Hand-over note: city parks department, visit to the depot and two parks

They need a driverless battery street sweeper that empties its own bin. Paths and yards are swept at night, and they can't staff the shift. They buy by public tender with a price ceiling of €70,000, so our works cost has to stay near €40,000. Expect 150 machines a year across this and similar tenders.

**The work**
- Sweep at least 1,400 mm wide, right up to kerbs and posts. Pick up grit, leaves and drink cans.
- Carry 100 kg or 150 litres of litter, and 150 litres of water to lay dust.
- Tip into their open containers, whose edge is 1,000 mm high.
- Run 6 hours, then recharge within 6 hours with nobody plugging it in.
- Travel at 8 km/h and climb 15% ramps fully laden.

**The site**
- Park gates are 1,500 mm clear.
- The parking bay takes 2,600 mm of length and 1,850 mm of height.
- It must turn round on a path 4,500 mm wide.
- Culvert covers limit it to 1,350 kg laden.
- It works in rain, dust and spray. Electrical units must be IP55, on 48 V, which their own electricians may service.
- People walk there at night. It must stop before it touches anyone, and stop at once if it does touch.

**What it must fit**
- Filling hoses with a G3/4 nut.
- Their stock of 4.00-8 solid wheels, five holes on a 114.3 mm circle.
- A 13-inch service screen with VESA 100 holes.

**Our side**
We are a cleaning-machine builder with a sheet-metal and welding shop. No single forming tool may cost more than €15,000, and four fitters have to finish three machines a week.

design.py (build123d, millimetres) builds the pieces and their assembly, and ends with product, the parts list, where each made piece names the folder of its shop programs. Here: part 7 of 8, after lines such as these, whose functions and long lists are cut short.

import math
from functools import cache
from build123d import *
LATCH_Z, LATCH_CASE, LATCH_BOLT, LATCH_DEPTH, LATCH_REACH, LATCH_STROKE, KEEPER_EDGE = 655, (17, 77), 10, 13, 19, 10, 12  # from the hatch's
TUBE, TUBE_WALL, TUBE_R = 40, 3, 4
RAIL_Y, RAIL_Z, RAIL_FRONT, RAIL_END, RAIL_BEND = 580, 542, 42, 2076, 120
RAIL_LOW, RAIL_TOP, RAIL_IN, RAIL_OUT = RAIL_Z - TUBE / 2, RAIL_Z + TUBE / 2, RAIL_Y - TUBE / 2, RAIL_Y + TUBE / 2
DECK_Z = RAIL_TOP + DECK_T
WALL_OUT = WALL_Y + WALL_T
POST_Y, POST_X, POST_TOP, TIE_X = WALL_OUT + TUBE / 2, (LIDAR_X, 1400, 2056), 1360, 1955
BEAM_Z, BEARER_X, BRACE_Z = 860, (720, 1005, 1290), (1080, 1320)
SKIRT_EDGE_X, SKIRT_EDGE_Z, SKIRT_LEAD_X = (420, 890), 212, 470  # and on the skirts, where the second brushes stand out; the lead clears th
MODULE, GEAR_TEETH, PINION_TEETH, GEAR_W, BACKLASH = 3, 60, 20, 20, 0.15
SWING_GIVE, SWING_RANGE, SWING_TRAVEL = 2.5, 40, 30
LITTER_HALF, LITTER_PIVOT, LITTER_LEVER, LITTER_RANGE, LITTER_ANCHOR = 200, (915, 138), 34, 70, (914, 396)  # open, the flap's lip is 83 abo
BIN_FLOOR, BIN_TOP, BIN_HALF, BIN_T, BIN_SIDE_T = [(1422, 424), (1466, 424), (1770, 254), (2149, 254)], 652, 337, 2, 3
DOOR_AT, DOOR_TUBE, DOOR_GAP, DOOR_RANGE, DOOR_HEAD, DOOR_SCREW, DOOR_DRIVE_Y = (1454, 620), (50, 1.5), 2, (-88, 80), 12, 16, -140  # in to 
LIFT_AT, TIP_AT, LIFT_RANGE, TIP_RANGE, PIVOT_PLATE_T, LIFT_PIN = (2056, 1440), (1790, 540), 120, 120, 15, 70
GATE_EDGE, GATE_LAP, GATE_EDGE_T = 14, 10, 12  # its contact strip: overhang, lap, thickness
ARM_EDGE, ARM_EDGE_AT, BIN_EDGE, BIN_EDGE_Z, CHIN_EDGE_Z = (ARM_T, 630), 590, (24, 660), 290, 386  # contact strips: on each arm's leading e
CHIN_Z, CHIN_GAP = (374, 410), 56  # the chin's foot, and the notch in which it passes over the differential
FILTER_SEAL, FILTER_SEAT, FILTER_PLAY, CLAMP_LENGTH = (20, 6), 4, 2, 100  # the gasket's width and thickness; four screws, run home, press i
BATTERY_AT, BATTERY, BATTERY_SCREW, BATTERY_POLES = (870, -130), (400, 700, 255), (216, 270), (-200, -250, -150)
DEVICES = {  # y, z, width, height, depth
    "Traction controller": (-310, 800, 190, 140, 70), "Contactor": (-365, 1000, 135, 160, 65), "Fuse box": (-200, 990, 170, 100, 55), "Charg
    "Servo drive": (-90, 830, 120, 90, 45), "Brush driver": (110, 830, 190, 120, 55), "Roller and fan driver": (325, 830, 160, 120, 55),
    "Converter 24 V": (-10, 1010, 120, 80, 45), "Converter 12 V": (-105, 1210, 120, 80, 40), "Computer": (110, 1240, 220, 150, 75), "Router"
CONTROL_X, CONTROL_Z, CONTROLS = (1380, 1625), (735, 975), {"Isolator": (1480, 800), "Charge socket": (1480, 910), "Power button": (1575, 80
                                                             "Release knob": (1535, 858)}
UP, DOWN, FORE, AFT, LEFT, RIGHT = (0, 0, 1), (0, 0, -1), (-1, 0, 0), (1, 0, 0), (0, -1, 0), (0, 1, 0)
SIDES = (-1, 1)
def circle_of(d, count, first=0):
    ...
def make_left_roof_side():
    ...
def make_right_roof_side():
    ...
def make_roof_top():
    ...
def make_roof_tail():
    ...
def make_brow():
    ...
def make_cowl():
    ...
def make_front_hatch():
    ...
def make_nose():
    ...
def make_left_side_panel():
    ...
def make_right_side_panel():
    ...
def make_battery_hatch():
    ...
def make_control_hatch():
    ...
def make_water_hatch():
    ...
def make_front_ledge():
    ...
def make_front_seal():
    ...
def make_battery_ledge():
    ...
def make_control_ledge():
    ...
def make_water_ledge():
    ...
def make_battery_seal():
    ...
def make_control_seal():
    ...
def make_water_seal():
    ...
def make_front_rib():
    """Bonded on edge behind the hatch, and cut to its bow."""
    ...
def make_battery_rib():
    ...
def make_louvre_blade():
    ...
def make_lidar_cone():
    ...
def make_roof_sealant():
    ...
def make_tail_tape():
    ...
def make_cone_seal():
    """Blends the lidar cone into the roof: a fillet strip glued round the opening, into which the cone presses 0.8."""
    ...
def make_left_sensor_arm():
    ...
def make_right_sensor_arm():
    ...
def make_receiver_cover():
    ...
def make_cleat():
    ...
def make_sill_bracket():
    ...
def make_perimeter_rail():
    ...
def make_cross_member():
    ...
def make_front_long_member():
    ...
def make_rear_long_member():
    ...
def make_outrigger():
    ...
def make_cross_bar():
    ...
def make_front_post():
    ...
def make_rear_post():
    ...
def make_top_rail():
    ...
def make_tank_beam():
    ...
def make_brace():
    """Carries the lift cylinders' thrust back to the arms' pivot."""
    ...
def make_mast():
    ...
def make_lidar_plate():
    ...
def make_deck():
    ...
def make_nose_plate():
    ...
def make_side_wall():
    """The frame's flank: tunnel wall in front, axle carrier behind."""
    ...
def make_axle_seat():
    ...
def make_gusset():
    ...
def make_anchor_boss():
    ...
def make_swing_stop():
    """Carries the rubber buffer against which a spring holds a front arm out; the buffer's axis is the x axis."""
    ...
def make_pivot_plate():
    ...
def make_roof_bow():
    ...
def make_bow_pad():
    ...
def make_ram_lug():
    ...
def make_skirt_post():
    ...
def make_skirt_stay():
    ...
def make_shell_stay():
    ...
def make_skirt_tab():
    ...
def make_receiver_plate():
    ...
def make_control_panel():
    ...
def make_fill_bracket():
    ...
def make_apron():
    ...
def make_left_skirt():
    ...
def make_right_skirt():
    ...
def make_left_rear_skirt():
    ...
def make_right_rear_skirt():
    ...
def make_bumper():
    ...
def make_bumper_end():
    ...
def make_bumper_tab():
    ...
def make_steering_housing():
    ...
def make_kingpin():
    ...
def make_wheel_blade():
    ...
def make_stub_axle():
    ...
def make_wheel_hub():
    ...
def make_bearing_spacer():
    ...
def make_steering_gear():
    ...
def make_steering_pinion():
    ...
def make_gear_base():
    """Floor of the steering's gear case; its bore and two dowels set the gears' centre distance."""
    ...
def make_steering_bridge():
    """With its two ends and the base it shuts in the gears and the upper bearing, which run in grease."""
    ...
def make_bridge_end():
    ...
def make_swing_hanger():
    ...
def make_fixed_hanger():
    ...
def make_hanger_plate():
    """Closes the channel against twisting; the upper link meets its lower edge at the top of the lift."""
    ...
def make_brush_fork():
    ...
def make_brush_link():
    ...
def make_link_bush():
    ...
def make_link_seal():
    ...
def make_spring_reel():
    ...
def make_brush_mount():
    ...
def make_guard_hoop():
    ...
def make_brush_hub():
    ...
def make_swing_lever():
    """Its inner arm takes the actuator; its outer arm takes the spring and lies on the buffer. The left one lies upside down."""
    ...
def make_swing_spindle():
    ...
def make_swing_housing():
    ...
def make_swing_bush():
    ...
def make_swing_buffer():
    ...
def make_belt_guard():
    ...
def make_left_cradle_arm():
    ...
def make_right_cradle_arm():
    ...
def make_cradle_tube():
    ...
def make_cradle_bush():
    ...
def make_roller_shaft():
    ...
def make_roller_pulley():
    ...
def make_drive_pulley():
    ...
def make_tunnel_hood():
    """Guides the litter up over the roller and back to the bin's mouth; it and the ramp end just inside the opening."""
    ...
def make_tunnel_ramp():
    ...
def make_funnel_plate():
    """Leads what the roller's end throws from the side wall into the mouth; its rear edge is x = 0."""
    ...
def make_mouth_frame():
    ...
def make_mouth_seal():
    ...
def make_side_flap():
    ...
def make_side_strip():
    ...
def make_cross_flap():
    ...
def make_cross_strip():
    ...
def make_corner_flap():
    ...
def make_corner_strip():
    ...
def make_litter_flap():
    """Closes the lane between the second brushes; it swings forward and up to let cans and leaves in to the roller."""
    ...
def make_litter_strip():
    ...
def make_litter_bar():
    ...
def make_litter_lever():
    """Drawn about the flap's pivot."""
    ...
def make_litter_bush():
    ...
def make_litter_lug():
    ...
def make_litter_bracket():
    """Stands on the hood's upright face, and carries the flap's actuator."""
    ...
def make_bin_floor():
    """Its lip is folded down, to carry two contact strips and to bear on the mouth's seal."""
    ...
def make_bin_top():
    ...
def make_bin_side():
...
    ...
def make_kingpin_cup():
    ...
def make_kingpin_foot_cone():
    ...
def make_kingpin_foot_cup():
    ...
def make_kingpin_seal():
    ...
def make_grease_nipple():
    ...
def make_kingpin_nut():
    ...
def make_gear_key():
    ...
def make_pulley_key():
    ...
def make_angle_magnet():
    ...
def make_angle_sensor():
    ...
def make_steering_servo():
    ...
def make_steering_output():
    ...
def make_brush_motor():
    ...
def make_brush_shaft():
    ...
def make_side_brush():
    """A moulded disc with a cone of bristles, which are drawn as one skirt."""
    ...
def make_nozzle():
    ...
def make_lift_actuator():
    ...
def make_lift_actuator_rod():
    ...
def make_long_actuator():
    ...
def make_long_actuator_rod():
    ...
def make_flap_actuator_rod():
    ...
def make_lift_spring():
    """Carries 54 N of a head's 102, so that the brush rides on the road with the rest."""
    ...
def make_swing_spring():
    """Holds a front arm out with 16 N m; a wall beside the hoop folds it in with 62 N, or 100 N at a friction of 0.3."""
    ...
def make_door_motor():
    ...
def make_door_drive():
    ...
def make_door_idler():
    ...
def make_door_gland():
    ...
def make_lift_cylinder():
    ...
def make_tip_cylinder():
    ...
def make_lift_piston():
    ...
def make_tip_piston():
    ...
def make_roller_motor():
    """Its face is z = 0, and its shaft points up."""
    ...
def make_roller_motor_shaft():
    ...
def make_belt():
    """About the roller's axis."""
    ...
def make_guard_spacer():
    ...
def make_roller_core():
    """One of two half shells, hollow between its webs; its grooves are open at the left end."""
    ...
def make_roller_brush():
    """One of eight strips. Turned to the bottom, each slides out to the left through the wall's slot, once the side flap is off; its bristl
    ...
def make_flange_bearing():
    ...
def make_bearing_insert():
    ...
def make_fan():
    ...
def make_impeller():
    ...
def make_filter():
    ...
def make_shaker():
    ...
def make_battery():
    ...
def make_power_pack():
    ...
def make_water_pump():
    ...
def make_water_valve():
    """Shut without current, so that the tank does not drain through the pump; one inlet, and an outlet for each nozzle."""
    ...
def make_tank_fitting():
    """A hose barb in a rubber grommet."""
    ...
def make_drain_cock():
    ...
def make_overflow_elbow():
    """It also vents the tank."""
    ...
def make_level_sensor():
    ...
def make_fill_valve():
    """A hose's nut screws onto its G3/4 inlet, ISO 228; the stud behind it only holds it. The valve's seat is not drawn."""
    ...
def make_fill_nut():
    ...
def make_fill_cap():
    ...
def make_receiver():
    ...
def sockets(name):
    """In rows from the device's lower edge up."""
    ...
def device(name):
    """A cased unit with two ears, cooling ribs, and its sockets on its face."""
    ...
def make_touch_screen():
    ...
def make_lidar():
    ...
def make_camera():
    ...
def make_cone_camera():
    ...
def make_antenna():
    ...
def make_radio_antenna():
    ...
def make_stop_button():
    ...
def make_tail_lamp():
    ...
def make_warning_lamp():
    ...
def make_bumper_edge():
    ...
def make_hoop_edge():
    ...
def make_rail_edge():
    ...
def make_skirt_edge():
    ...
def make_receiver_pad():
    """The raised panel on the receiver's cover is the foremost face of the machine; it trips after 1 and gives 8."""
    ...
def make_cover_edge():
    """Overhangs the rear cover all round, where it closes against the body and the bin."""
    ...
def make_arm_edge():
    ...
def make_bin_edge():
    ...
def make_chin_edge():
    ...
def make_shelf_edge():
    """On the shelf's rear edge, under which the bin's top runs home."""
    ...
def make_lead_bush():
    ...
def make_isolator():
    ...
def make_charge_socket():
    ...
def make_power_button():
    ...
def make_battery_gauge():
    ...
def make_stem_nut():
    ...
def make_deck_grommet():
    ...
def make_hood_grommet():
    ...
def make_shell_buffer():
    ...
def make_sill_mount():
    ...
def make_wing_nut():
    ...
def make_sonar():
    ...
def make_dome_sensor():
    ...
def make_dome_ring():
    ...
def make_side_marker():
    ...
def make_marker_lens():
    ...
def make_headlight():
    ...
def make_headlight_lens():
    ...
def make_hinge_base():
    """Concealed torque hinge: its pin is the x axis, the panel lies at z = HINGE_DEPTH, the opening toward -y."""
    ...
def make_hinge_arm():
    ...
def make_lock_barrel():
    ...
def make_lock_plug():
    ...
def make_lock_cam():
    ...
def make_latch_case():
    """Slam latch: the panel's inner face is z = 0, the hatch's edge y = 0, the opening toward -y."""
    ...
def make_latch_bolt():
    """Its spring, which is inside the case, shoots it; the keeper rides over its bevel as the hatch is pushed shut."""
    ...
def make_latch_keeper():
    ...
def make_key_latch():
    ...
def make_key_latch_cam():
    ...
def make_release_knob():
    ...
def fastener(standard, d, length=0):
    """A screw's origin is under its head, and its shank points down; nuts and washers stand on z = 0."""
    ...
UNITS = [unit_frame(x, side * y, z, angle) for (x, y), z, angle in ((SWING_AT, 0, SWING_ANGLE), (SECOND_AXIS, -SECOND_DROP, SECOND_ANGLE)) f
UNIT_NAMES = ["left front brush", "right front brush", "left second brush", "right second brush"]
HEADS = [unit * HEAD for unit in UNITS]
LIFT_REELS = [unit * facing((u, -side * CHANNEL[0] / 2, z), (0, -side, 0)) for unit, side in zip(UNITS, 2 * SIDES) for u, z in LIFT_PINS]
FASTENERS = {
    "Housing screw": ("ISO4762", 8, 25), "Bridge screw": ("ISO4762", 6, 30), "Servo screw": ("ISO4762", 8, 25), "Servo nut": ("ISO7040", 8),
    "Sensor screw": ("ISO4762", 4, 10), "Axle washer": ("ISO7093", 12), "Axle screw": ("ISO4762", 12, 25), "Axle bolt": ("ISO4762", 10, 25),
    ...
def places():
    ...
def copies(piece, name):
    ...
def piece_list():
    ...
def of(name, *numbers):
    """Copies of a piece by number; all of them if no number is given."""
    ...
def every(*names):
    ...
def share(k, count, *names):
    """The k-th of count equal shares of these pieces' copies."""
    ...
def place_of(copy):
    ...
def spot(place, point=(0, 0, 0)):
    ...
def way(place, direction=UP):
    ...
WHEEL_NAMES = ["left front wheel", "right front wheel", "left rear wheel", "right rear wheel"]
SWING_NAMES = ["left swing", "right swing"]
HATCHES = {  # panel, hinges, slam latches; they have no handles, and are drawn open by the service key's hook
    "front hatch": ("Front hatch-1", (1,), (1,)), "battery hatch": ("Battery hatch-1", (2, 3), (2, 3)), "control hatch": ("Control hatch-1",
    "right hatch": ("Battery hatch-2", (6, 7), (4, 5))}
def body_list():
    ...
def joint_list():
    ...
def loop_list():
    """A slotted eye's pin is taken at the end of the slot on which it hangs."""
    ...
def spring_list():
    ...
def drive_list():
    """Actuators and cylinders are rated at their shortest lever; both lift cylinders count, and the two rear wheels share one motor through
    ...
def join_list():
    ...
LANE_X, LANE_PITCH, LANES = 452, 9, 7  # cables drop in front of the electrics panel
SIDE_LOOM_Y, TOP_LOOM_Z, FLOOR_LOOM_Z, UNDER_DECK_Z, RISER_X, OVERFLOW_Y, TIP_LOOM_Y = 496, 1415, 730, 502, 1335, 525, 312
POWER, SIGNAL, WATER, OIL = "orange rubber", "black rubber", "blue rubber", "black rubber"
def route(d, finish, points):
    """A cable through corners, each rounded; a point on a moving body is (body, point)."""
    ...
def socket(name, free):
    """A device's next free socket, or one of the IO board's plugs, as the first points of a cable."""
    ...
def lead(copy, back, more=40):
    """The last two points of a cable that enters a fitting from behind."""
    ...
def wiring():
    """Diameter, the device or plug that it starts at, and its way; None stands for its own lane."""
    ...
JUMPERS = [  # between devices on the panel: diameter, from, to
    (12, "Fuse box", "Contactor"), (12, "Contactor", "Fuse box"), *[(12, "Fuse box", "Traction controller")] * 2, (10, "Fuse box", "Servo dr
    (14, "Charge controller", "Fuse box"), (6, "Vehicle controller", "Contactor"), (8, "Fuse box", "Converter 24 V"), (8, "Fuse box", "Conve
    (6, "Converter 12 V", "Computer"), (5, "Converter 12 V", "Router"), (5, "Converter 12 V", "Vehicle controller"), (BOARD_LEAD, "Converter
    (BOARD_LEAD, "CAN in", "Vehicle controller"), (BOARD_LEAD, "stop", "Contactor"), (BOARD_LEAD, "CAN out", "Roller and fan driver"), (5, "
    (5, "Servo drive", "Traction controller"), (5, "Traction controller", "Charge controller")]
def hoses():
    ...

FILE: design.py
def release_cables():
    """Bowden cables from the knob behind the locked hatch to the five slam latches."""
    cables = []
    for k, (dx, dz) in enumerate(circle_of(10, 5)):
        x, y, z = Vector(lead("Release knob-1", 36)[1]) + Vector(dx, 0, dz)
        tail = [spot(place_of(f"Latch case-{k + 1}"), (0, LATCH_CASE[1] + out, -LATCH_DEPTH - back)) for out, back in ((28, 45), (28, 0), (0, 0))]
        flank, cross, low = math.copysign(POST_Y + 33, tail[0][1]), RISER_X + 25 + dx, BEAM_Z - TUBE + dz
        along = [(cross, flank, BEAM_Z + 70 + 5 * k), (tail[0][0] + 60 * (k == 0), flank, BEAM_Z + 70 + 5 * k)] if tail[0][0] < BATTERY_AT[0] else [(cross, tail[0][1], low)]
        cables += [(4, SIGNAL, [(x, y, z), (x, 40 - WALL_OUT, z), (cross, 40 - WALL_OUT, low), (cross, flank, low), *along, *tail])]
    return cables


def cable_list():
    cables, free = [], {name: sockets(name) for name in DEVICES}
    rows = wiring() + [(d, start, [(None, *plug[-1][1:]), *plug[::-1]]) for d, start, end in JUMPERS for plug in [socket(end, free)]]
    for k, (d, name, points) in enumerate(rows):
        lane, start = LANE_X - LANE_PITCH * (k % LANES), socket(name, free)
        cables.append(route(d, POWER if d > 8 else SIGNAL, [*start, (lane, *start[-1][1:]), *[(lane, *p[1:]) if p[0] is None else p for p in points]]))
    pole, isolator = (BATTERY_AT[0] + BATTERY[0] / 2 + 18, BATTERY_AT[1] + BATTERY_POLES[0], DECK_Z + 200), lead("Isolator-1", 36)[1]
    chin = [("bin", (BIN_FLOOR[0][0] - GATE_EDGE_T / 2 + back, side * y, z)) for side in SIDES for back, y, z in
            ((0, CHIN_GAP, CHIN_EDGE_Z), (0, CHIN_GAP - 8, CHIN_EDGE_Z), (20, CHIN_GAP - 14, CHIN_Z[1] + 4))[::-side]]  # joins the chin's two strips, over its notch
    skirts = [[(SKIRT_LEAD_X, side * y, z) for y, z in ((RAIL_OUT, RAIL_Z), (RAIL_IN - 30, RAIL_Z), (RAIL_IN - 30, RAIL_LOW - 17), (RAIL_OUT - 20, RAIL_LOW - 17), (RAIL_OUT - 20, SKIRT_EDGE_Z), (RAIL_OUT, SKIRT_EDGE_Z))]
              for side in SIDES]  # joins each skirt's strip to the one on the rail above it
    return cables + [*[route(4, SIGNAL, points) for points in (chin, *skirts)], route(12, POWER, [pole, (RISER_X, pole[1] - 30, pole[2]), (isolator[0], pole[1] - 30, isolator[2]), isolator])] + [route(*line) for line in hoses() + release_cables()]


# ---------------------------------------------------------------- Order of assembly

def put(copies, direction=None, travel=None):
    return [{"put": copies, **({"from": list(direction), "travel": travel} if direction else {})}]


def led(copies, *moves):
    return [{"put": copies, "path": [list(move) for move in moves]}]


def fit(copies, travel=60, direction=UP, beyond=None):
    """Each copy comes from this direction of its own place; those that come the same way share a step. beyond: a further move, out of a tight spot."""
    ways = {}
    for copy in copies:
        ways.setdefault(tuple(way(place_of(copy), direction)), []).append(copy)
    return [step for direction, names in ways.items() for step in (led(names, Vector(direction) * travel, beyond) if beyond else put(names, direction, travel))]


def fasten(*names):
    return [step for name in names for step in fit(of(name))]


def sideways(copies, travel):
    """The first half from the left, the second from the right."""
    return put(copies[:len(copies) // 2], LEFT, travel) + put(copies[len(copies) // 2:], RIGHT, travel)


def aside(name, *steps):
    return [{"group": name, "steps": [step for some in steps for step in some]}]


def hook(spring):
    """Its loops are sprung over the reels."""
    return [{"put": [spring], "in_place": "opened"}]


def weld_frame():
    return [
        put(of("Perimeter rail")), put(of("Cross member"), UP, 60), put(every("Front long member", "Rear long member"), UP, 60), put(of("Nose plate"), DOWN, 40), put(of("Side wall"), DOWN, 600), put(of("Outrigger"), UP, 160),
        put(of("Tunnel hood"), DOWN, 600), put(every("Funnel plate", "Litter lug", "Litter bracket", "Swing stop"), DOWN, 500), put(of("Tunnel ramp"), DOWN, 400), put(of("Mouth frame"), UP, 300), put(of("Deck"), UP, 120), put(of("Filter shelf"), UP, 40),
        put(of("Axle seat"), DOWN, 180), sideways(of("Gusset"), 200), fit(of("Anchor boss"), 200), put(every("Fixed hanger", "Skirt post", "Skirt tab", "Receiver plate", "Skirt stay"), DOWN, 440),
        fit(of("Hanger plate", 3, 4), 60, AFT),
        put(every("Front post", "Rear post"), UP, 140), sideways(of("Tank beam"), 200), sideways(of("Brace"), 200), put(of("Cross bar", 1, 2, 3, 4), UP, 560), put(of("Ram lug"), UP, 400),
        put(of("Top rail"), UP, 40), put(of("Cross bar", 5, 6) + of("Roof bow"), UP, 80), put(of("Pivot plate"), UP, 80), fasten("Prop stud"), fit(of("Shell stay"), 140), put(of("Mast"), UP, 100), put(of("Lidar plate"), UP, 40), put(every("Control panel", "Fill bracket"), LEFT, 160),
        fasten(*[f"{where} rivet nut" for where in ("Deck", "Battery", "Strap", "Post", "Rail", "Skirt", "Flange", "Flap", "Shelf")], "Deck grommet", "Shell buffer", "Bow pad", "Lead bush", "Rail edge"),
        fit(of("Ram bush", 1, 2), 40, DOWN), put(of("Receiver"), FORE, 60), fasten("Receiver screw"), fit(every(*CONTROLS)), fasten("Control nut")]


def fit_running_gear():
    steps = [
        aside("steering head", put(of("Steering housing")), fit(every("Kingpin cup", "Kingpin foot cup"), 60, DOWN), put(of("Kingpin foot cone"), DOWN, 60), put(of("Kingpin seal"), DOWN, 40)),
        put(["@steering head"], DOWN, 500), fasten("Housing screw"),
        aside("fork", put(of("Kingpin")), put(of("Wheel blade"), DOWN, 40), put(of("Stub axle"), RIGHT, 160)), put(["@fork"], DOWN, 560),
        aside("gear base", put(of("Gear base")), fasten("Case dowel")), led(["@gear base"], (0, 0, 120), (-700, 0, 0)), put(of("Kingpin cone"), UP, 100), put(of("Gear key"), AFT, 60), put(of("Steering gear"), UP, 100), fasten("Kingpin nut", "Angle magnet"),
        aside("steering drive", put(of("Steering bridge")), put(of("Bridge end"), DOWN, 100), fasten("Grease nipple"), put(every("Steering servo", "Steering output"), UP, 100), fasten("Servo screw", "Servo nut"), put(of("Steering pinion"), DOWN, 80),
              fasten("Pinion washer", "Pinion screw", "Angle sensor", "Sensor screw")),
        led(["@steering drive"], (0, 0, 120), (-700, 0, 0)), fasten("Bridge washer", "Bridge screw")]
    for k, (name, outward, inward) in enumerate(zip(WHEEL_NAMES, (LEFT, RIGHT), (RIGHT, LEFT))):
        near, far = (share(2 * k + end, 4, "Wheel bearing inner", "Wheel bearing outer") for end in (0, 1))
        steps += [aside(name, put(of("Wheel hub", k + 1)), put(near, inward, 40), put(of("Bearing spacer", k + 1), outward, 80), put(far, outward, 40)), led(["@" + name], Vector(outward) * 120, (0, 0, -400)),
                  fit(of("Axle washer", k + 1)), fit(of("Axle screw", k + 1)), led(share(k, 4, "Tyre", "Rim"), Vector(outward) * 120, (0, 0, -500)), fit(share(k, 2, "Wheel bolt"), 80, UP, (0, 0, -400))]
    return steps + [put(every("Axle housing", "Half shaft"), DOWN, 300), fasten("Axle bolt")]


def fit_roller():
    bearing = lambda k: share(k, 2, "Flange bearing", "Bearing insert")
    return [
        *[aside(f"roller half {k + 1}", put(of("Roller core", k + 1)), put(share(k, 2, "Roller brush"), LEFT, 820), fit(share(k, 2, "Keeper washer")), fit(share(k, 2, "Keeper screw"))) for k in (0, 1)],
        aside("cradle", put(of("Cradle tube")), sideways(every("Left cradle arm", "Right cradle arm"), 40), fasten("Bearing stud", "Cradle bush"), put(of("Roller shaft"), RIGHT, 1000),
              put(["@roller half 1"], DOWN, 400), put(["@roller half 2"], UP, 400), fit(of("Roller screw"), 200), put(bearing(0), LEFT, 60), put(bearing(1), RIGHT, 100), fit(of("Insert screw"), 16), fasten("Bearing washer", "Bearing nut"),
              fit(of("Pulley key"), 40, AFT), put(of("Roller pulley"), RIGHT, 80), fit(of("Pulley screw"), 30)),
        put(["@cradle"], DOWN, 500), fasten("Cradle pin", "Cradle nut"),
        led(every("Roller motor", "Roller motor shaft"), (0, -70, 0), (-130, 0, 0), (0, 0, -500)), fasten("Drive screw"), put(of("Drive pulley"), RIGHT, 160), fit(of("Drive pulley screw"), 30),
        [{"put": of("Belt"), "in_place": "wound"}],  # an endless belt, laid on with the motor slid back in its slots
        fasten("Guard spacer"), put(of("Belt guard"), RIGHT, 170), fasten("Guard screw"), put(of("Long actuator", 3) + of("Long actuator rod", 3), LEFT, 200), fit(of("Actuator pin", 5, 6)),
        sideways(of("Side flap"), 200), sideways(of("Side strip"), 200), fasten("Side flap screw"), put(every("Cross flap", "Corner flap"), DOWN, 160), put(every("Cross strip", "Corner strip"), DOWN, 160), fasten("Cross flap screw"),
        aside("litter flap", put(of("Litter bar")), put(of("Litter lever"), FORE, 60), fasten("Litter bush"), put(of("Litter flap"), DOWN, 60), put(of("Litter strip"), DOWN, 60), fasten("Litter screw")),
        put(["@litter flap"], DOWN, 200), fasten("Litter pin"), led(every("Flap actuator", "Flap actuator rod"), (0, 150, 0), (0, 0, 100), (-150, 0, 0), (0, 0, -600)),
        led(of("Flap actuator pin"), (0, 150, 0), (-150, 0, 0), (0, 0, -500))]


def fit_brushes():
    reel, below = lambda n: fit(of("Spring reel", len(LIFT_REELS) + n), 40) + fit(of("Hook pin", n), 40), (0, 0, -500)
    steps = [put(of("Apron"), FORE, 360), fit(of("Apron screw", 1, 2, 5, 6)), fit(of("Swing buffer"), 30, UP, below)]
    for k, name in enumerate(SWING_NAMES):
        steps += [aside(f"{name} bearing", put(of("Swing housing", k + 1)), fit(share(k, 2, "Swing bush"))), put([f"@{name} bearing"], DOWN, 600), fit(share(k, 2, "Swing screw")),
                  aside(name, put(of("Swing lever", k + 1)), put(of("Swing spindle", k + 1), UP, 40), put(of("Swing hanger", k + 1), DOWN, 40), fit(of("Hanger plate", k + 1), 60, AFT),
                        put(of("Long actuator", k + 1) + of("Long actuator rod", k + 1), UP, 140), fit(of("Actuator pin", 2 * k + 2)), reel(2 * k + 2)),
                  put(["@" + name], DOWN, 600), fit(of("Spindle washer", k + 1)), fit(of("Spindle screw", k + 1)), fit(of("Actuator pin", 2 * k + 1)), reel(2 * k + 1), hook(f"Swing spring-{k + 1}")]
    for k, (name, unit, head) in enumerate(zip(UNIT_NAMES, UNITS, HEADS)):
        own, out = lambda *pieces: share(k, 4, *pieces), way(unit, AFT)
        pin_ways = [(80,), (80,)] if k < 2 else [(66, UP, (0, 0, -460)), (110, UP, Vector(out) * 500)]
        nut_ways = [(20,), (100, UP, (0, SIDES[k] * 200, 0)) if k < 2 else (20,)]
        spring_pin = lambda copy, inboard: led([copy], Vector(way(place_of(copy))) * 86, *[Vector(out) * -155, (-165, 0, 0)] * inboard, below)
        pins = lambda half: (fit(share(2 * k + half, 8, "Link pin"), *pin_ways[half]) + fit(share(2 * k + half, 8, "Link nut"), *nut_ways[half])
                             + fit(of("Spring reel", 2 * k + half + 1), 20, UP, below) + spring_pin(f"Spring pin-{2 * k + half + 1}", k > 1 and not half) + fit(of("Spring nut", 2 * k + half + 1), 20, UP, below))
        steps += [led(own("Lift actuator", "Lift actuator rod"), Vector(out) * 40, (0, 0, -500))]
        for n in (2 * k, 2 * k + 1):
            steps += [aside(f"link {n + 1}", put(of("Brush link", n + 1)), fit(share(n, 8, "Link bush")), fit(share(n, 8, "Link seal"), 20)), put([f"@link {n + 1}"], out, 400)]
        steps += [pins(0),
                  aside(name, put(own("Brush mount")), put(own("Brush fork"), UP, 60), *([fit(of("Guard hoop", k + 1)), fit(of("Hoop edge", k + 1), 60, AFT)] if k < 2 else []),
                        put(own("Brush motor", "Brush shaft"), way(head), 100), fit(own("Motor screw")), fit(own("Nozzle"), 120, AFT), fit(own("Nozzle screw")), fit(own("Brush hub"), 60, DOWN), fit(own("Hub washer")), fit(own("Hub screw"))),
                  put(["@" + name], DOWN, 450), pins(1), hook(f"Lift spring-{k + 1}")]
    return steps + [fit(of("Side brush"), 160, DOWN), fit(of("Brush screw"), 160)]


def fit_bin():
    ram = lambda k: of("Lift cylinder", k) + of("Lift piston", k)
    return [
        led(of("Mouth seal"), (20, 0, 0), (0, 0, -20), (800, 0, 0)), led(of("Dust seal"), (0, 0, -20), (800, 0, 0)), put(of("Shelf edge"), AFT, 400),
        aside("filter hood", put(of("Filter hood")), put(every("Hood end", "Hood frame", "Filter guide"), DOWN, 300), fasten("Fan rivet nut", "Clamp rivet nut", "Lid rivet nut", "Hood grommet")), led(["@filter hood"], (0, 0, 20), (700, 0, 0)), fasten("Hood screw"),
        aside("filter", put(of("Filter")), put(of("Filter gasket"), DOWN, 20), fasten("Shaker", "Shaker screw")), led(["@filter"], (0, 0, FILTER_SEAL[1] - FILTER_SEAT + 1), (700, 0, 0)), fit(of("Filter screw"), 110),
        aside("filter lid", put(of("Filter lid")), put(of("Lid gasket"), FORE, 40)), put(["@filter lid"], AFT, 300), fasten("Lid screw"),
        led(every("Fan", "Impeller"), (0, 0, 20), (600, 0, 0)), fasten("Fan screw"),
        aside("door", put(of("Door tube")), put(of("Door leaf"), DOWN, 40), put(every("Door motor", "Door drive"), RIGHT, 520), put(of("Door idler"), LEFT, 60), fasten("Door drive screw")),
        aside("bin", put(of("Bin floor")), sideways(of("Bin side"), 40), put(of("Bin top"), UP, 40), put(of("Crank plate"), LEFT, 40), fasten("Trunnion", "Tip crank"),
              put(["@door"], FORE, 100), fasten("Door screw", "Door gland", "Bin edge", "Chin edge")),
        aside("lift", put(of("Lift arm", 1)), put(of("Arm tube"), RIGHT, 40), put(of("Lift arm", 2), RIGHT, 40), fasten("Arm boss", "Arm bush", "Cover rivet nut", "Arm edge"), fit(of("Ram bush", 3, 4, 5)), put(["@bin"], DOWN, 300), fit(of("Trunnion pin"), 100),
              led(every("Tip cylinder", "Tip piston"), Vector(way(place_of("Tip cylinder-1"), AFT)) * 56, (400, 0, 0)), fit(of("Crank pin") + of("Ram pin", 5), 100), fit(of("Ram nut", 5)),
              *[put(ram(k), way(place_of(f"Lift cylinder-{k}"), FORE), 100) for k in (1, 2)], fit(of("Ram pin", 2, 4), 100), fit(of("Ram nut", 2, 4)), put(of("Rear cover"), AFT, 60), fasten("Cover screw"), put(of("Cover edge"), AFT, 40)),
        put(["@lift"], AFT, 800), fit(of("Lift pin"), 100), fasten("Lift nut"), fit(of("Ram pin", 1, 3), 260), fit(of("Ram nut", 1, 3), 40, UP, (100, 0, 800)),
        led(of("Service prop"), (-56, 0, 0), (0, 250, 0)), fasten("Wing nut")]


def fit_services():
    return [
        put(of("Battery"), LEFT, 900), fasten("Battery screw"), put(of("Power pack"), RIGHT, 340), fasten("Pack screw"), put(every("Water pump", "Water valve"), UP, 200), fasten("Pump screw", "Valve screw"),
        aside("tank", put(of("Water tank")), fit(every("Tank fitting", "Drain cock", "Overflow elbow")), fit(of("Level sensor"), 300), put(of("Tank strap"), UP, 320)), led(["@tank"], (0, 0, 60), (0, -1100, 0)), fit(of("Strap screw"), 400), fasten("Fill valve", "Fill nut", "Fill cap"),
        aside("electrics", put(of("Electrics panel")), fit(of("Standoff"), 30, DOWN), fasten("Panel rivet nut"), fit(every(*DEVICES)), fasten("Device screw", "IO board", "Board screw", "Board seal", "Board cover", "Board cover screw")),
        led(["@electrics"], (-60, 0, 0), (0, 0, 1000)), fasten("Panel screw"),
        aside("screen", put(of("Screen stand")), fasten("Touch screen", "Screen screw")), put(["@screen"], UP, 1100), fasten("Stand screw"),
        aside("cone", put(of("Lidar cone")), fasten("Cone camera", "Cone nut")), put(["@cone"], UP, 200), put(of("Lidar"), UP, 40), fit(of("Lidar screw"), 170, UP, (0, -600, 0))]


def fit_shell():
    cleats, arms = of("Cleat"), ("Left sensor arm", "Right sensor arm")
    hinges = [step for k in range(1, 8) for step in put(of("Hinge base", k) + of("Hinge arm", k), way(place_of(f"Hinge base-{k}"), DOWN), 80)]
    return [
        *[aside(name.lower(), put(of(name)), fit(share(k, 2, "Arm rivet nut"))) for k, name in enumerate(arms)],
        aside("shell", put(of("Nose")), sideways(every("Left side panel", "Right side panel"), 300), sideways(every("Left roof side", "Right roof side"), 300), put(of("Roof top"), UP, 400), put(of("Roof tail"), AFT, 100),
              put(every("Cowl", "Brow"), FORE, 300), fit(cleats, 40, DOWN), [{"put": of(name), "in_place": "poured"} for name in ("Roof sealant", "Tail tape")], put(of("Cone seal"), UP, 80), fasten("Louvre blade"),
              fit(of("Sill bracket"), 60, LEFT), fit(of("Sill mount"), 40, DOWN), put(of("Front ledge"), AFT, 80), fit(every("Battery ledge", "Control ledge", "Water ledge"), 60, RIGHT),
              put(of("Front seal"), FORE, 200), fit(every("Battery seal", "Control seal", "Water seal"), 60, LEFT), hinges,
              put(of("Front hatch"), FORE, 200), sideways(of("Battery hatch"), 60), put(every("Control hatch", "Water hatch"), LEFT, 60), fit(every("Lock barrel", "Lock plug")), fasten("Lock nut"), fit(of("Lock cam"), 60, DOWN), fasten("Lock screw"),
              fit(every("Front rib", "Battery rib"), 80, DOWN), fit(every("Key latch", "Key latch cam"), 60, DOWN),
              *[fit(of("Latch case", k) + of("Latch bolt", k), 60, DOWN) for k in range(1, 6)], fit(of("Latch keeper"), 60, DOWN),
              *[put(share(k, 2, "Headlight", "Headlight lens"), FORE, 100) + fit(share(k, 2, "Side marker", "Marker lens")) for k in (0, 1)], fasten("Headlight screw", "Sonar"),
              fit(every("Camera", "Antenna", "Radio antenna", "Stop button", "Warning lamp", "Tail lamp")), fasten("Stem nut"),
              *[put([f"@{name.lower()}"], way(place_of(f"{name}-1"), FORE), 100) for name in arms], fasten("Arm screw", "Dome rivet nut", "Dome ring", "Dome sensor", "Dome screw")),
        put(["@shell"], UP, 1150), *[fit(share(k, 2, "Sill screw"), 60, UP, (0, side * 200, 0)) for k, side in enumerate(SIDES)], sideways(every("Left skirt", "Left rear skirt", "Right skirt", "Right rear skirt"), 220), fasten("Skirt edge"),
        fit(of("Apron screw", 3, 4, 7, 8)), fasten("Skirt screw"), fit(of("Skirt flange screw"), 30, UP, (0, 0, -400)),
        aside("bumper", put(of("Bumper")), put(of("Bumper tab"), AFT, 60), fasten("Bumper end"), [{"put": of("Bumper edge"), "in_place": "wound"}]), put(["@bumper"], FORE, 400), fasten("Bumper tab screw", "Bumper end screw"), put(of("Receiver cover"), FORE, 140), put(of("Receiver pad"), FORE, 40),
        put(share(2, 4, "Tyre", "Rim"), LEFT, 220), put(share(3, 4, "Tyre", "Rim"), RIGHT, 220), fasten("Wheel nut")]


def assembly_order():
    return [step for stage in (weld_frame, fit_running_gear, fit_roller, fit_brushes, fit_bin, fit_services, fit_shell) for steps in stage() for step in steps]


def show_steps():
    lifts, swings = lambda *angles: {f"{name} lift": angles[k // 2] for k, name in enumerate(UNIT_NAMES)}, lambda angle: {name: angle for name in SWING_NAMES}
    return [{"move": {**lifts(9.5, 5), **swings(2), "roller lift": 13, "bin door": DOOR_RANGE[0] + 2}, "seconds": 0.8},
            {"move": {"roll": 700, "roller": 1080, "fan": 2160, "litter flap": LITTER_RANGE - 2, **{name: 720 for name in UNIT_NAMES}}, "seconds": 1.6, "steady": True},
            {"move": {**lifts(-9, -9), **swings(SWING_TRAVEL), "roller lift": 1, "litter flap": 0, "bin door": 0, "steering": 45}, "seconds": 1},
            {"move": {"bin lift": LIFT_RANGE - 2, "bin tip": TIP_RANGE - 2, "steering": 0}, "seconds": 1.6},
            {"move": {"bin lift": LIFT_RANGE - 1, "bin tip": 20, "bin door": DOOR_RANGE[1] - 10}, "seconds": 1.2}]


if __name__ == "__main__":
    PLACES = places()
    assembly = Compound(children=[
        *copies(make_perimeter_rail(), "Perimeter rail"),  # Perimeter rail
        *copies(make_cross_member(), "Cross member"),  # Cross member
        *copies(make_front_long_member(), "Front long member"),  # Front long member
        *copies(make_rear_long_member(), "Rear long member"),  # Rear long member
        *copies(make_nose_plate(), "Nose plate"),  # Nose plate

        *copies(make_side_wall(), "Side wall"),  # Side wall
        *copies(make_outrigger(), "Outrigger"),  # Outrigger
        *copies(make_tunnel_hood(), "Tunnel hood"),  # Tunnel hood
        *copies(make_tunnel_ramp(), "Tunnel ramp"),  # Tunnel ramp
        *copies(make_funnel_plate(), "Funnel plate"),  # Funnel plate
        *copies(make_litter_lug(), "Litter lug"),  # Litter lug
        *copies(make_litter_bracket(), "Litter bracket"),  # Litter bracket
        *copies(make_mouth_frame(), "Mouth frame"),  # Mouth frame
        *copies(make_deck(), "Deck"),  # Deck
        *copies(make_filter_shelf(), "Filter shelf"),  # Filter shelf
        *copies(make_axle_seat(), "Axle seat"),  # Axle seat
        *copies(make_gusset(), "Gusset"),  # Gusset
        *copies(make_anchor_boss(), "Anchor boss"),  # Anchor boss
        *copies(make_swing_stop(), "Swing stop"),  # Swing stop
        *copies(make_fixed_hanger(), "Fixed hanger"),  # Fixed hanger
        *copies(make_skirt_post(), "Skirt post"),  # Skirt post
        *copies(make_skirt_tab(), "Skirt tab"),  # Skirt tab
        *copies(make_skirt_stay(), "Skirt stay"),  # Skirt stay
        *copies(make_shell_stay(), "Shell stay"),  # Shell stay
        *copies(make_shell_buffer(), "Shell buffer"),  # Shell buffer
        *copies(make_receiver_plate(), "Receiver plate"),  # Receiver plate
        *copies(make_front_post(), "Front post"),  # Front post
        *copies(make_rear_post(), "Rear post"),  # Rear post
        *copies(make_tank_beam(), "Tank beam"),  # Tank beam
        *copies(make_brace(), "Brace"),  # Brace
        *copies(make_top_rail(), "Top rail"),  # Top rail
        *copies(make_cross_bar(), "Cross bar"),  # Cross bar
        *copies(make_ram_lug(), "Ram lug"),  # Ram lug
        *copies(make_pivot_plate(), "Pivot plate"),  # Pivot plate
        *copies(make_roof_bow(), "Roof bow"),  # Roof bow
        *copies(make_bow_pad(), "Bow pad"),  # Bow pad
        *copies(fastener(*FASTENERS["Prop stud"]), "Prop stud"),  # Prop stud
        *copies(make_service_prop(), "Service prop"),  # Service prop
        *copies(make_wing_nut(), "Wing nut"),  # Wing nut
        *copies(make_mast(), "Mast"),  # Mast
        *copies(make_lidar_plate(), "Lidar plate"),  # Lidar plate
        *copies(make_control_panel(), "Control panel"),  # Control panel
        *copies(make_fill_bracket(), "Fill bracket"),  # Fill bracket
        *copies(make_steering_housing(), "Steering housing"),  # Steering housing
        *copies(fastener(*FASTENERS["Housing screw"]), "Housing screw"),  # Housing screw
        *copies(make_kingpin_cup(), "Kingpin cup"),  # Kingpin cup
        *copies(make_kingpin_cone(), "Kingpin cone"),  # Kingpin cone
        *copies(make_kingpin_foot_cup(), "Kingpin foot cup"),  # Kingpin foot cup
        *copies(make_kingpin_foot_cone(), "Kingpin foot cone"),  # Kingpin foot cone
        *copies(make_kingpin_seal(), "Kingpin seal"),  # Kingpin seal
        *copies(make_kingpin(), "Kingpin"),  # Kingpin
        *copies(make_wheel_blade(), "Wheel blade"),  # Wheel blade
        *copies(make_stub_axle(), "Stub axle"),  # Stub axle
        *copies(make_gear_key(), "Gear key"),  # Gear key
        *copies(make_steering_gear(), "Steering gear"),  # Steering gear
        *copies(make_kingpin_nut(), "Kingpin nut"),  # Kingpin nut
        *copies(make_angle_magnet(), "Angle magnet"),  # Angle magnet
        *copies(make_steering_bridge(), "Steering bridge"),  # Steering bridge
        *copies(make_bridge_end(), "Bridge end"),  # Bridge end
        *copies(make_gear_base(), "Gear base"),  # Gear base
        *copies(fastener(*FASTENERS["Case dowel"]), "Case dowel"),  # Case dowel
        *copies(make_grease_nipple(), "Grease nipple"),  # Grease nipple
        *copies(fastener(*FASTENERS["Bridge washer"]), "Bridge washer"),  # Bridge washer
        *copies(fastener(*FASTENERS["Bridge screw"]), "Bridge screw"),  # Bridge screw
        *copies(make_steering_servo(), "Steering servo"),  # Steering servo
        *copies(make_steering_output(), "Steering output"),  # Steering output
        *copies(fastener(*FASTENERS["Servo screw"]), "Servo screw"),  # Servo screw
        *copies(fastener(*FASTENERS["Servo nut"]), "Servo nut"),  # Servo nut
        *copies(make_steering_pinion(), "Steering pinion"),  # Steering pinion
        *copies(fastener(*FASTENERS["Pinion washer"]), "Pinion washer"),  # Pinion washer
        *copies(fastener(*FASTENERS["Pinion screw"]), "Pinion screw"),  # Pinion screw
        *copies(make_angle_sensor(), "Angle sensor"),  # Angle sensor
        *copies(fastener(*FASTENERS["Sensor screw"]), "Sensor screw"),  # Sensor screw
        *copies(make_wheel_hub(), "Wheel hub"),  # Wheel hub
        *copies(make_wheel_bearing_inner(), "Wheel bearing inner"),  # Wheel bearing inner
        *copies(make_wheel_bearing_outer(), "Wheel bearing outer"),  # Wheel bearing outer
        *copies(make_bearing_spacer(), "Bearing spacer"),  # Bearing spacer
        *copies(fastener(*FASTENERS["Axle washer"]), "Axle washer"),  # Axle washer
        *copies(fastener(*FASTENERS["Axle screw"]), "Axle screw"),  # Axle screw
        *copies(make_axle_housing(), "Axle housing"),  # Axle housing
        *copies(make_half_shaft(), "Half shaft"),  # Half shaft
        *copies(fastener(*FASTENERS["Axle bolt"]), "Axle bolt"),  # Axle bolt
        *copies(make_tyre(), "Tyre"),  # Tyre
        *copies(make_rim(), "Rim"),  # Rim
        *copies(fastener(*FASTENERS["Wheel bolt"]), "Wheel bolt"),  # Wheel bolt
        *copies(fastener(*FASTENERS["Wheel nut"]), "Wheel nut"),  # Wheel nut
        *copies(make_swing_housing(), "Swing housing"),  # Swing housing
        *copies(make_swing_bush(), "Swing bush"),  # Swing bush
        *copies(fastener(*FASTENERS["Swing screw"]), "Swing screw"),  # Swing screw
        *copies(make_swing_lever(), "Swing lever"),  # Swing lever
        *copies(make_swing_spindle(), "Swing spindle"),  # Swing spindle
        *copies(make_swing_buffer(), "Swing buffer"),  # Swing buffer
        *copies(make_swing_hanger(), "Swing hanger"),  # Swing hanger
        *copies(make_hanger_plate(), "Hanger plate"),  # Hanger plate
        *copies(fastener(*FASTENERS["Spindle washer"]), "Spindle washer"),  # Spindle washer
        *copies(fastener(*FASTENERS["Spindle screw"]), "Spindle screw"),  # Spindle screw
        *copies(make_long_actuator(), "Long actuator"),  # Long actuator
        *copies(make_long_actuator_rod(), "Long actuator rod"),  # Long actuator rod
        *copies(fastener(*FASTENERS["Actuator pin"]), "Actuator pin"),  # Actuator pin
        *copies(make_brush_link(), "Brush link"),  # Brush link
        *copies(make_link_bush(), "Link bush"),  # Link bush
        *copies(make_link_seal(), "Link seal"),  # Link seal
        *copies(fastener(*FASTENERS["Link pin"]), "Link pin"),  # Link pin
        *copies(fastener(*FASTENERS["Link nut"]), "Link nut"),  # Link nut
        *copies(make_spring_reel(), "Spring reel"),  # Spring reel
        *copies(fastener(*FASTENERS["Spring pin"]), "Spring pin"),  # Spring pin
        *copies(fastener(*FASTENERS["Spring nut"]), "Spring nut"),  # Spring nut
        *copies(fastener(*FASTENERS["Hook pin"]), "Hook pin"),  # Hook pin
        *copies(make_lift_spring(), "Lift spring"),  # Lift spring
        *copies(make_swing_spring(), "Swing spring"),  # Swing spring
        *copies(make_lift_actuator(), "Lift actuator"),  # Lift actuator
        *copies(make_lift_actuator_rod(), "Lift actuator rod"),  # Lift actuator rod
        *copies(make_brush_mount(), "Brush mount"),  # Brush mount
        *copies(make_brush_fork(), "Brush fork"),  # Brush fork
        *copies(make_guard_hoop(), "Guard hoop"),  # Guard hoop
        *copies(make_hoop_edge(), "Hoop edge"),  # Hoop edge
        *copies(make_brush_motor(), "Brush motor"),  # Brush motor
        *copies(make_brush_shaft(), "Brush shaft"),  # Brush shaft
        *copies(fastener(*FASTENERS["Motor screw"]), "Motor screw"),  # Motor screw
        *copies(make_nozzle(), "Nozzle"),  # Nozzle
        *copies(fastener(*FASTENERS["Nozzle screw"]), "Nozzle screw"),  # Nozzle screw
        *copies(make_brush_hub(), "Brush hub"),  # Brush hub
        *copies(fastener(*FASTENERS["Hub washer"]), "Hub washer"),  # Hub washer
        *copies(fastener(*FASTENERS["Hub screw"]), "Hub screw"),  # Hub screw
        *copies(make_side_brush(), "Side brush"),  # Side brush
        *copies(fastener(*FASTENERS["Brush screw"]), "Brush screw"),  # Brush screw
        *copies(make_left_cradle_arm(), "Left cradle arm"),  # Left cradle arm
        *copies(make_right_cradle_arm(), "Right cradle arm"),  # Right cradle arm
        *copies(make_cradle_tube(), "Cradle tube"),  # Cradle tube
        *copies(make_cradle_bush(), "Cradle bush"),  # Cradle bush
        *copies(fastener(*FASTENERS["Cradle pin"]), "Cradle pin"),  # Cradle pin
        *copies(fastener(*FASTENERS["Cradle nut"]), "Cradle nut"),  # Cradle nut
        *copies(make_roller_brush(), "Roller brush"),  # Roller brush
        *copies(make_roller_core(), "Roller core"),  # Roller core
        *copies(fastener(*FASTENERS["Keeper washer"]), "Keeper washer"),  # Keeper washer
        *copies(fastener(*FASTENERS["Keeper screw"]), "Keeper screw"),  # Keeper screw
        *copies(make_roller_shaft(), "Roller shaft"),  # Roller shaft
        *copies(fastener(*FASTENERS["Roller screw"]), "Roller screw"),  # Roller screw
        *copies(make_flange_bearing(), "Flange bearing"),  # Flange bearing
        *copies(make_bearing_insert(), "Bearing insert"),  # Bearing insert
        *copies(fastener(*FASTENERS["Insert screw"]), "Insert screw"),  # Insert screw
        *copies(fastener(*FASTENERS["Bearing stud"]), "Bearing stud"),  # Bearing stud
        *copies(fastener(*FASTENERS["Bearing washer"]), "Bearing washer"),  # Bearing washer
        *copies(fastener(*FASTENERS["Bearing nut"]), "Bearing nut"),  # Bearing nut
        *copies(make_pulley_key(), "Pulley key"),  # Pulley key
        *copies(make_roller_pulley(), "Roller pulley"),  # Roller pulley
        *copies(fastener(*FASTENERS["Pulley screw"]), "Pulley screw"),  # Pulley screw
        *copies(make_roller_motor(), "Roller motor"),  # Roller motor
        *copies(make_roller_motor_shaft(), "Roller motor shaft"),  # Roller motor shaft
        *copies(fastener(*FASTENERS["Drive screw"]), "Drive screw"),  # Drive screw
        *copies(make_drive_pulley(), "Drive pulley"),  # Drive pulley
        *copies(fastener(*FASTENERS["Drive pulley screw"]), "Drive pulley screw"),  # Drive pulley screw
        *copies(make_belt(), "Belt"),  # Belt
        *copies(make_guard_spacer(), "Guard spacer"),  # Guard spacer
        *copies(make_belt_guard(), "Belt guard"),  # Belt guard
        *copies(fastener(*FASTENERS["Guard screw"]), "Guard screw"),  # Guard screw
        *copies(make_side_flap(), "Side flap"),  # Side flap
        *copies(make_side_strip(), "Side strip"),  # Side strip
        *copies(fastener(*FASTENERS["Side flap screw"]), "Side flap screw"),  # Side flap screw
        *copies(make_cross_flap(), "Cross flap"),  # Cross flap
        *copies(make_cross_strip(), "Cross strip"),  # Cross strip
        *copies(fastener(*FASTENERS["Cross flap screw"]), "Cross flap screw"),  # Cross flap screw
        *copies(make_corner_flap(), "Corner flap"),  # Corner flap
        *copies(make_corner_strip(), "Corner strip"),  # Corner strip
        *copies(make_litter_bar(), "Litter bar"),  # Litter bar
        *copies(make_litter_lever(), "Litter lever"),  # Litter lever
        *copies(make_litter_bush(), "Litter bush"),  # Litter bush
        *copies(make_litter_flap(), "Litter flap"),  # Litter flap
        *copies(make_litter_strip(), "Litter strip"),  # Litter strip
        *copies(fastener(*FASTENERS["Litter screw"]), "Litter screw"),  # Litter screw
        *copies(fastener(*FASTENERS["Litter pin"]), "Litter pin"),  # Litter pin
        *copies(make_lift_actuator(), "Flap actuator"),  # Flap actuator
        *copies(make_flap_actuator_rod(), "Flap actuator rod"),  # Flap actuator rod
        *copies(fastener(*FASTENERS["Flap actuator pin"]), "Flap actuator pin"),  # Flap actuator pin
        *copies(make_mouth_seal(), "Mouth seal"),  # Mouth seal
        *copies(make_dust_seal(), "Dust seal"),  # Dust seal
        *copies(make_filter_gasket(), "Filter gasket"),  # Filter gasket
        *copies(make_shelf_edge(), "Shelf edge"),  # Shelf edge
        *copies(make_arm_edge(), "Arm edge"),  # Arm edge
        *copies(make_bin_edge(), "Bin edge"),  # Bin edge
        *copies(make_chin_edge(), "Chin edge"),  # Chin edge
        *copies(make_bin_floor(), "Bin floor"),  # Bin floor
        *copies(make_bin_side(), "Bin side"),  # Bin side
        *copies(make_bin_top(), "Bin top"),  # Bin top
        *copies(make_door_tube(), "Door tube"),  # Door tube
        *copies(make_door_leaf(), "Door leaf"),  # Door leaf
        *copies(make_door_motor(), "Door motor"),  # Door motor
        *copies(make_door_drive(), "Door drive"),  # Door drive
        *copies(make_door_idler(), "Door idler"),  # Door idler
        *copies(make_door_gland(), "Door gland"),  # Door gland
        *copies(fastener(*FASTENERS["Door screw"]), "Door screw"),  # Door screw
        *copies(fastener(*FASTENERS["Door drive screw"]), "Door drive screw"),  # Door drive screw
        *copies(make_trunnion(), "Trunnion"),  # Trunnion
        *copies(make_tip_crank(), "Tip crank"),  # Tip crank
        *copies(make_crank_plate(), "Crank plate"),  # Crank plate
        *copies(make_lift_arm(), "Lift arm"),  # Lift arm
        *copies(make_arm_tube(), "Arm tube"),  # Arm tube
        *copies(make_arm_boss(), "Arm boss"),  # Arm boss
        *copies(make_arm_bush(), "Arm bush"),  # Arm bush
        *copies(make_ram_bush(), "Ram bush"),  # Ram bush
        *copies(fastener(*FASTENERS["Trunnion pin"]), "Trunnion pin"),  # Trunnion pin
        *copies(fastener(*FASTENERS["Lift pin"]), "Lift pin"),  # Lift pin
        *copies(fastener(*FASTENERS["Lift nut"]), "Lift nut"),  # Lift nut
        *copies(make_lift_cylinder(), "Lift cylinder"),  # Lift cylinder
        *copies(make_lift_piston(), "Lift piston"),  # Lift piston
        *copies(make_tip_cylinder(), "Tip cylinder"),  # Tip cylinder
        *copies(make_tip_piston(), "Tip piston"),  # Tip piston
        *copies(fastener(*FASTENERS["Ram pin"]), "Ram pin"),  # Ram pin
        *copies(fastener(*FASTENERS["Ram nut"]), "Ram nut"),  # Ram nut
        *copies(fastener(*FASTENERS["Crank pin"]), "Crank pin"),  # Crank pin
        *copies(make_rear_cover(), "Rear cover"),  # Rear cover
        *copies(make_cover_edge(), "Cover edge"),  # Cover edge
        *copies(fastener(*FASTENERS["Cover screw"]), "Cover screw"),  # Cover screw
        *copies(make_filter(), "Filter"),  # Filter
        *copies(fastener(*FASTENERS["Filter screw"]), "Filter screw"),  # Filter screw
        *copies(make_shaker(), "Shaker"),  # Shaker
        *copies(fastener(*FASTENERS["Shaker screw"]), "Shaker screw"),  # Shaker screw
        *copies(make_filter_hood(), "Filter hood"),  # Filter hood
        *copies(make_hood_end(), "Hood end"),  # Hood end
        *copies(make_filter_guide(), "Filter guide"),  # Filter guide
        *copies(make_hood_frame(), "Hood frame"),  # Hood frame
        *copies(make_lid_gasket(), "Lid gasket"),  # Lid gasket
        *copies(make_filter_lid(), "Filter lid"),  # Filter lid
        *copies(fastener(*FASTENERS["Lid screw"]), "Lid screw"),  # Lid screw
        *copies(fastener(*FASTENERS["Hood screw"]), "Hood screw"),  # Hood screw
        *copies(make_fan(), "Fan"),  # Fan
        *copies(make_impeller(), "Impeller"),  # Impeller
        *copies(fastener(*FASTENERS["Fan screw"]), "Fan screw"),  # Fan screw
        *copies(make_hood_grommet(), "Hood grommet"),  # Hood grommet
        *copies(make_deck_grommet(), "Deck grommet"),  # Deck grommet
        *copies(make_battery(), "Battery"),  # Battery
        *copies(fastener(*FASTENERS["Battery screw"]), "Battery screw"),  # Battery screw
        *copies(make_power_pack(), "Power pack"),  # Power pack
        *copies(fastener(*FASTENERS["Pack screw"]), "Pack screw"),  # Pack screw
        *copies(make_water_pump(), "Water pump"),  # Water pump
        *copies(fastener(*FASTENERS["Pump screw"]), "Pump screw"),  # Pump screw
        *copies(make_water_valve(), "Water valve"),  # Water valve
        *copies(fastener(*FASTENERS["Valve screw"]), "Valve screw"),  # Valve screw
        *copies(make_water_tank(), "Water tank"),  # Water tank
        *copies(make_tank_fitting(), "Tank fitting"),  # Tank fitting
        *copies(make_drain_cock(), "Drain cock"),  # Drain cock
        *copies(make_overflow_elbow(), "Overflow elbow"),  # Overflow elbow
        *copies(make_level_sensor(), "Level sensor"),  # Level sensor
        *copies(make_tank_strap(), "Tank strap"),  # Tank strap
        *copies(fastener(*FASTENERS["Strap screw"]), "Strap screw"),  # Strap screw
        *copies(make_fill_valve(), "Fill valve"),  # Fill valve
        *copies(make_fill_nut(), "Fill nut"),  # Fill nut
        *copies(make_fill_cap(), "Fill cap"),  # Fill cap
        *copies(make_electrics_panel(), "Electrics panel"),  # Electrics panel
        *copies(fastener(*FASTENERS["Panel screw"]), "Panel screw"),  # Panel screw
        *copies(device("Traction controller"), "Traction controller"),  # Traction controller
        *copies(device("Contactor"), "Contactor"),  # Contactor
        *copies(device("Fuse box"), "Fuse box"),  # Fuse box
        *copies(device("Charge controller"), "Charge controller"),  # Charge controller
        *copies(device("Servo drive"), "Servo drive"),  # Servo drive
        *copies(device("Brush driver"), "Brush driver"),  # Brush driver
        *copies(device("Roller and fan driver"), "Roller and fan driver"),  # Roller and fan driver
        *copies(device("Converter 24 V"), "Converter 24 V"),  # Converter 24 V
        *copies(device("Converter 12 V"), "Converter 12 V"),  # Converter 12 V
        *copies(device("Computer"), "Computer"),  # Computer
        *copies(device("Router"), "Router"),  # Router
        *copies(device("Vehicle controller"), "Vehicle controller"),  # Vehicle controller
        *copies(fastener(*FASTENERS["Device screw"]), "Device screw"),  # Device screw
        *copies(fastener(*FASTENERS["Standoff"]), "Standoff"),  # Standoff
        *copies(make_io_board(), "IO board"),  # IO board
        *copies(fastener(*FASTENERS["Board screw"]), "Board screw"),  # Board screw
        *copies(make_board_cover(), "Board cover"),  # Board cover
        *copies(make_board_seal(), "Board seal"),  # Board seal
        *copies(fastener(*FASTENERS["Board cover screw"]), "Board cover screw"),  # Board cover screw
        *copies(make_isolator(), "Isolator"),  # Isolator
        *copies(make_charge_socket(), "Charge socket"),  # Charge socket
        *copies(make_power_button(), "Power button"),  # Power button
        *copies(make_battery_gauge(), "Battery gauge"),  # Battery gauge
        *copies(make_stem_nut(), "Control nut"),  # Control nut
        *copies(make_screen_stand(), "Screen stand"),  # Screen stand
        *copies(fastener(*FASTENERS["Stand screw"]), "Stand screw"),  # Stand screw
        *copies(make_touch_screen(), "Touch screen"),  # Touch screen
        *copies(fastener(*FASTENERS["Screen screw"]), "Screen screw"),  # Screen screw
        *copies(make_receiver(), "Receiver"),  # Receiver
        *copies(fastener(*FASTENERS["Receiver screw"]), "Receiver screw"),  # Receiver screw
        *copies(make_apron(), "Apron"),  # Apron
        *copies(make_left_skirt(), "Left skirt"),  # Left skirt
        *copies(make_right_skirt(), "Right skirt"),  # Right skirt
        *copies(make_left_rear_skirt(), "Left rear skirt"),  # Left rear skirt
        *copies(make_right_rear_skirt(), "Right rear skirt"),  # Right rear skirt
        *copies(fastener(*FASTENERS["Apron screw"]), "Apron screw"),  # Apron screw
        *copies(fastener(*FASTENERS["Skirt screw"]), "Skirt screw"),  # Skirt screw
        *copies(fastener(*FASTENERS["Skirt flange screw"]), "Skirt flange screw"),  # Skirt flange screw
        *copies(make_bumper(), "Bumper"),  # Bumper
        *copies(make_bumper_edge(), "Bumper edge"),  # Bumper edge
        *copies(make_rail_edge(), "Rail edge"),  # Rail edge
        *copies(make_skirt_edge(), "Skirt edge"),  # Skirt edge
        *copies(make_bumper_end(), "Bumper end"),  # Bumper end
        *copies(make_bumper_tab(), "Bumper tab"),  # Bumper tab
        *copies(fastener(*FASTENERS["Bumper tab screw"]), "Bumper tab screw"),  # Bumper tab screw
        *copies(fastener(*FASTENERS["Bumper end screw"]), "Bumper end screw"),  # Bumper end screw
        *copies(make_receiver_cover(), "Receiver cover"),  # Receiver cover
        *copies(make_receiver_pad(), "Receiver pad"),  # Receiver pad
        *copies(make_lead_bush(), "Lead bush"),  # Lead bush
        *copies(make_roof_top(), "Roof top"),  # Roof top
        *copies(make_roof_tail(), "Roof tail"),  # Roof tail
        *copies(make_left_roof_side(), "Left roof side"),  # Left roof side
        *copies(make_right_roof_side(), "Right roof side"),  # Right roof side
        *copies(make_brow(), "Brow"),  # Brow
        *copies(make_cowl(), "Cowl"),  # Cowl
        *copies(make_nose(), "Nose"),  # Nose
        *copies(make_left_side_panel(), "Left side panel"),  # Left side panel
        *copies(make_right_side_panel(), "Right side panel"),  # Right side panel
        *copies(make_front_hatch(), "Front hatch"),  # Front hatch
        *copies(make_control_hatch(), "Control hatch"),  # Control hatch
        *copies(make_water_hatch(), "Water hatch"),  # Water hatch
        *copies(make_roof_sealant(), "Roof sealant"),  # Roof sealant
        *copies(make_tail_tape(), "Tail tape"),  # Tail tape
        *copies(make_cone_seal(), "Cone seal"),  # Cone seal
        *copies(make_battery_hatch(), "Battery hatch"),  # Battery hatch
        *copies(make_cleat(), "Cleat"),  # Cleat
        *copies(make_sill_bracket(), "Sill bracket"),  # Sill bracket
        *copies(make_sill_mount(), "Sill mount"),  # Sill mount
        *copies(fastener(*FASTENERS["Sill screw"]), "Sill screw"),  # Sill screw
        *copies(make_hinge_base(), "Hinge base"),  # Hinge base
        *copies(make_hinge_arm(), "Hinge arm"),  # Hinge arm
        *copies(make_lock_barrel(), "Lock barrel"),  # Lock barrel
        *copies(make_lock_plug(), "Lock plug"),  # Lock plug
        *copies(make_lock_cam(), "Lock cam"),  # Lock cam
        *copies(fastener(*FASTENERS["Lock screw"]), "Lock screw"),  # Lock screw
        *copies(make_stem_nut(), "Lock nut"),  # Lock nut
        *copies(make_headlight(), "Headlight"),  # Headlight
        *copies(make_headlight_lens(), "Headlight lens"),  # Headlight lens
        *copies(fastener(*FASTENERS["Headlight screw"]), "Headlight screw"),  # Headlight screw
        *copies(make_sonar(), "Sonar"),  # Sonar
        *copies(make_side_marker(), "Side marker"),  # Side marker
        *copies(make_marker_lens(), "Marker lens"),  # Marker lens
        *copies(make_camera(), "Camera"),  # Camera
        *copies(make_antenna(), "Antenna"),  # Antenna
        *copies(make_radio_antenna(), "Radio antenna"),  # Radio antenna
        *copies(make_stop_button(), "Stop button"),  # Stop button
        *copies(make_warning_lamp(), "Warning lamp"),  # Warning lamp
        *copies(make_tail_lamp(), "Tail lamp"),  # Tail lamp
        *copies(make_stem_nut(), "Stem nut"),  # Stem nut
        *copies(make_left_sensor_arm(), "Left sensor arm"),  # Left sensor arm
        *copies(make_right_sensor_arm(), "Right sensor arm"),  # Right sensor arm
        *copies(fastener(*FASTENERS["Arm rivet nut"]), "Arm rivet nut"),  # Arm rivet nut
        *copies(fastener(*FASTENERS["Arm screw"]), "Arm screw"),  # Arm screw
        *copies(make_dome_sensor(), "Dome sensor"),  # Dome sensor
        *copies(make_dome_ring(), "Dome ring"),  # Dome ring
        *copies(make_louvre_blade(), "Louvre blade"),  # Louvre blade
        *copies(make_front_ledge(), "Front ledge"),  # Front ledge
        *copies(make_battery_ledge(), "Battery ledge"),  # Battery ledge
        *copies(make_control_ledge(), "Control ledge"),  # Control ledge
        *copies(make_water_ledge(), "Water ledge"),  # Water ledge
        *copies(make_front_seal(), "Front seal"),  # Front seal
        *copies(make_battery_seal(), "Battery seal"),  # Battery seal
        *copies(make_control_seal(), "Control seal"),  # Control seal
        *copies(make_water_seal(), "Water seal"),  # Water seal
        *copies(make_front_rib(), "Front rib"),  # Front rib
        *copies(make_battery_rib(), "Battery rib"),  # Battery rib
        *copies(make_latch_case(), "Latch case"),  # Latch case
        *copies(make_latch_bolt(), "Latch bolt"),  # Latch bolt
        *copies(make_latch_keeper(), "Latch keeper"),  # Latch keeper
        *copies(make_key_latch(), "Key latch"),  # Key latch
        *copies(make_key_latch_cam(), "Key latch cam"),  # Key latch cam
        *copies(make_release_knob(), "Release knob"),  # Release knob
        *copies(make_lidar_cone(), "Lidar cone"),  # Lidar cone
        *copies(make_cone_camera(), "Cone camera"),  # Cone camera
        *copies(make_stem_nut(), "Cone nut"),  # Cone nut
        *copies(make_lidar(), "Lidar"),  # Lidar
        *copies(fastener(*FASTENERS["Lidar screw"]), "Lidar screw"),  # Lidar screw
        *copies(fastener(*FASTENERS["Deck rivet nut"]), "Deck rivet nut"),  # Deck rivet nut
        *copies(fastener(*FASTENERS["Battery rivet nut"]), "Battery rivet nut"),  # Battery rivet nut
        *copies(fastener(*FASTENERS["Strap rivet nut"]), "Strap rivet nut"),  # Strap rivet nut
        *copies(fastener(*FASTENERS["Post rivet nut"]), "Post rivet nut"),  # Post rivet nut
        *copies(fastener(*FASTENERS["Rail rivet nut"]), "Rail rivet nut"),  # Rail rivet nut
        *copies(fastener(*FASTENERS["Cover rivet nut"]), "Cover rivet nut"),  # Cover rivet nut
        *copies(fastener(*FASTENERS["Skirt rivet nut"]), "Skirt rivet nut"),  # Skirt rivet nut
        *copies(fastener(*FASTENERS["Flange rivet nut"]), "Flange rivet nut"),  # Flange rivet nut
        *copies(fastener(*FASTENERS["Flap rivet nut"]), "Flap rivet nut"),  # Flap rivet nut
        *copies(fastener(*FASTENERS["Shelf rivet nut"]), "Shelf rivet nut"),  # Shelf rivet nut
        *copies(fastener(*FASTENERS["Fan rivet nut"]), "Fan rivet nut"),  # Fan rivet nut
        *copies(fastener(*FASTENERS["Lid rivet nut"]), "Lid rivet nut"),  # Lid rivet nut
        *copies(fastener(*FASTENERS["Panel rivet nut"]), "Panel rivet nut"),  # Panel rivet nut
        *copies(fastener(*FASTENERS["Clamp rivet nut"]), "Clamp rivet nut"),  # Clamp rivet nut
        *copies(fastener(*FASTENERS["Dome rivet nut"]), "Dome rivet nut"),  # Dome rivet nut
        *copies(fastener(*FASTENERS["Dome screw"]), "Dome screw"),  # Dome screw
    ])
    product = {
        "name": "Driverless street sweeper",
        "yearly": 150,
        "pieces": piece_list(),
        "bodies": body_list(),
        "joins": join_list(),  # every screw in metal that has no lock nut goes in with thread locker, which is not listed
        "joints": joint_list(),
        "loops": loop_list(),
        "springs": spring_list(),
        "couples": [{"follows": "steering pinion", "drive": "steering", "ratio": -GEAR_TEETH / PINION_TEETH, "between": every("Steering pinion", "Steering gear")},
                    {"follows": "roller drive", "drive": "roller", "between": every("Drive pulley", "Roller pulley"), "belt": "Belt-1"}],
        "stops": [{"joint": name, "at": angle, "between": of("Hinge base", first) + of("Hinge arm", first)} for name, (_, (first, *_), _) in HATCHES.items() for angle in (0, 90)],
        "drives": drive_list(),
        "tools": [{"on": "Bin floor-1", "at": [TIP_AT[0], 0, TIP_AT[1] - 80], "payload_kg": 100}],
        "carries": [{"on": of("Water tank"), "newtons": 1700}, {"on": of("Bin floor"), "newtons": 1000}],
        "rolls": {"along": list(FORE), "wheels": [[name, tyre] for name, tyre in zip(WHEEL_NAMES, of("Tyre"))]},
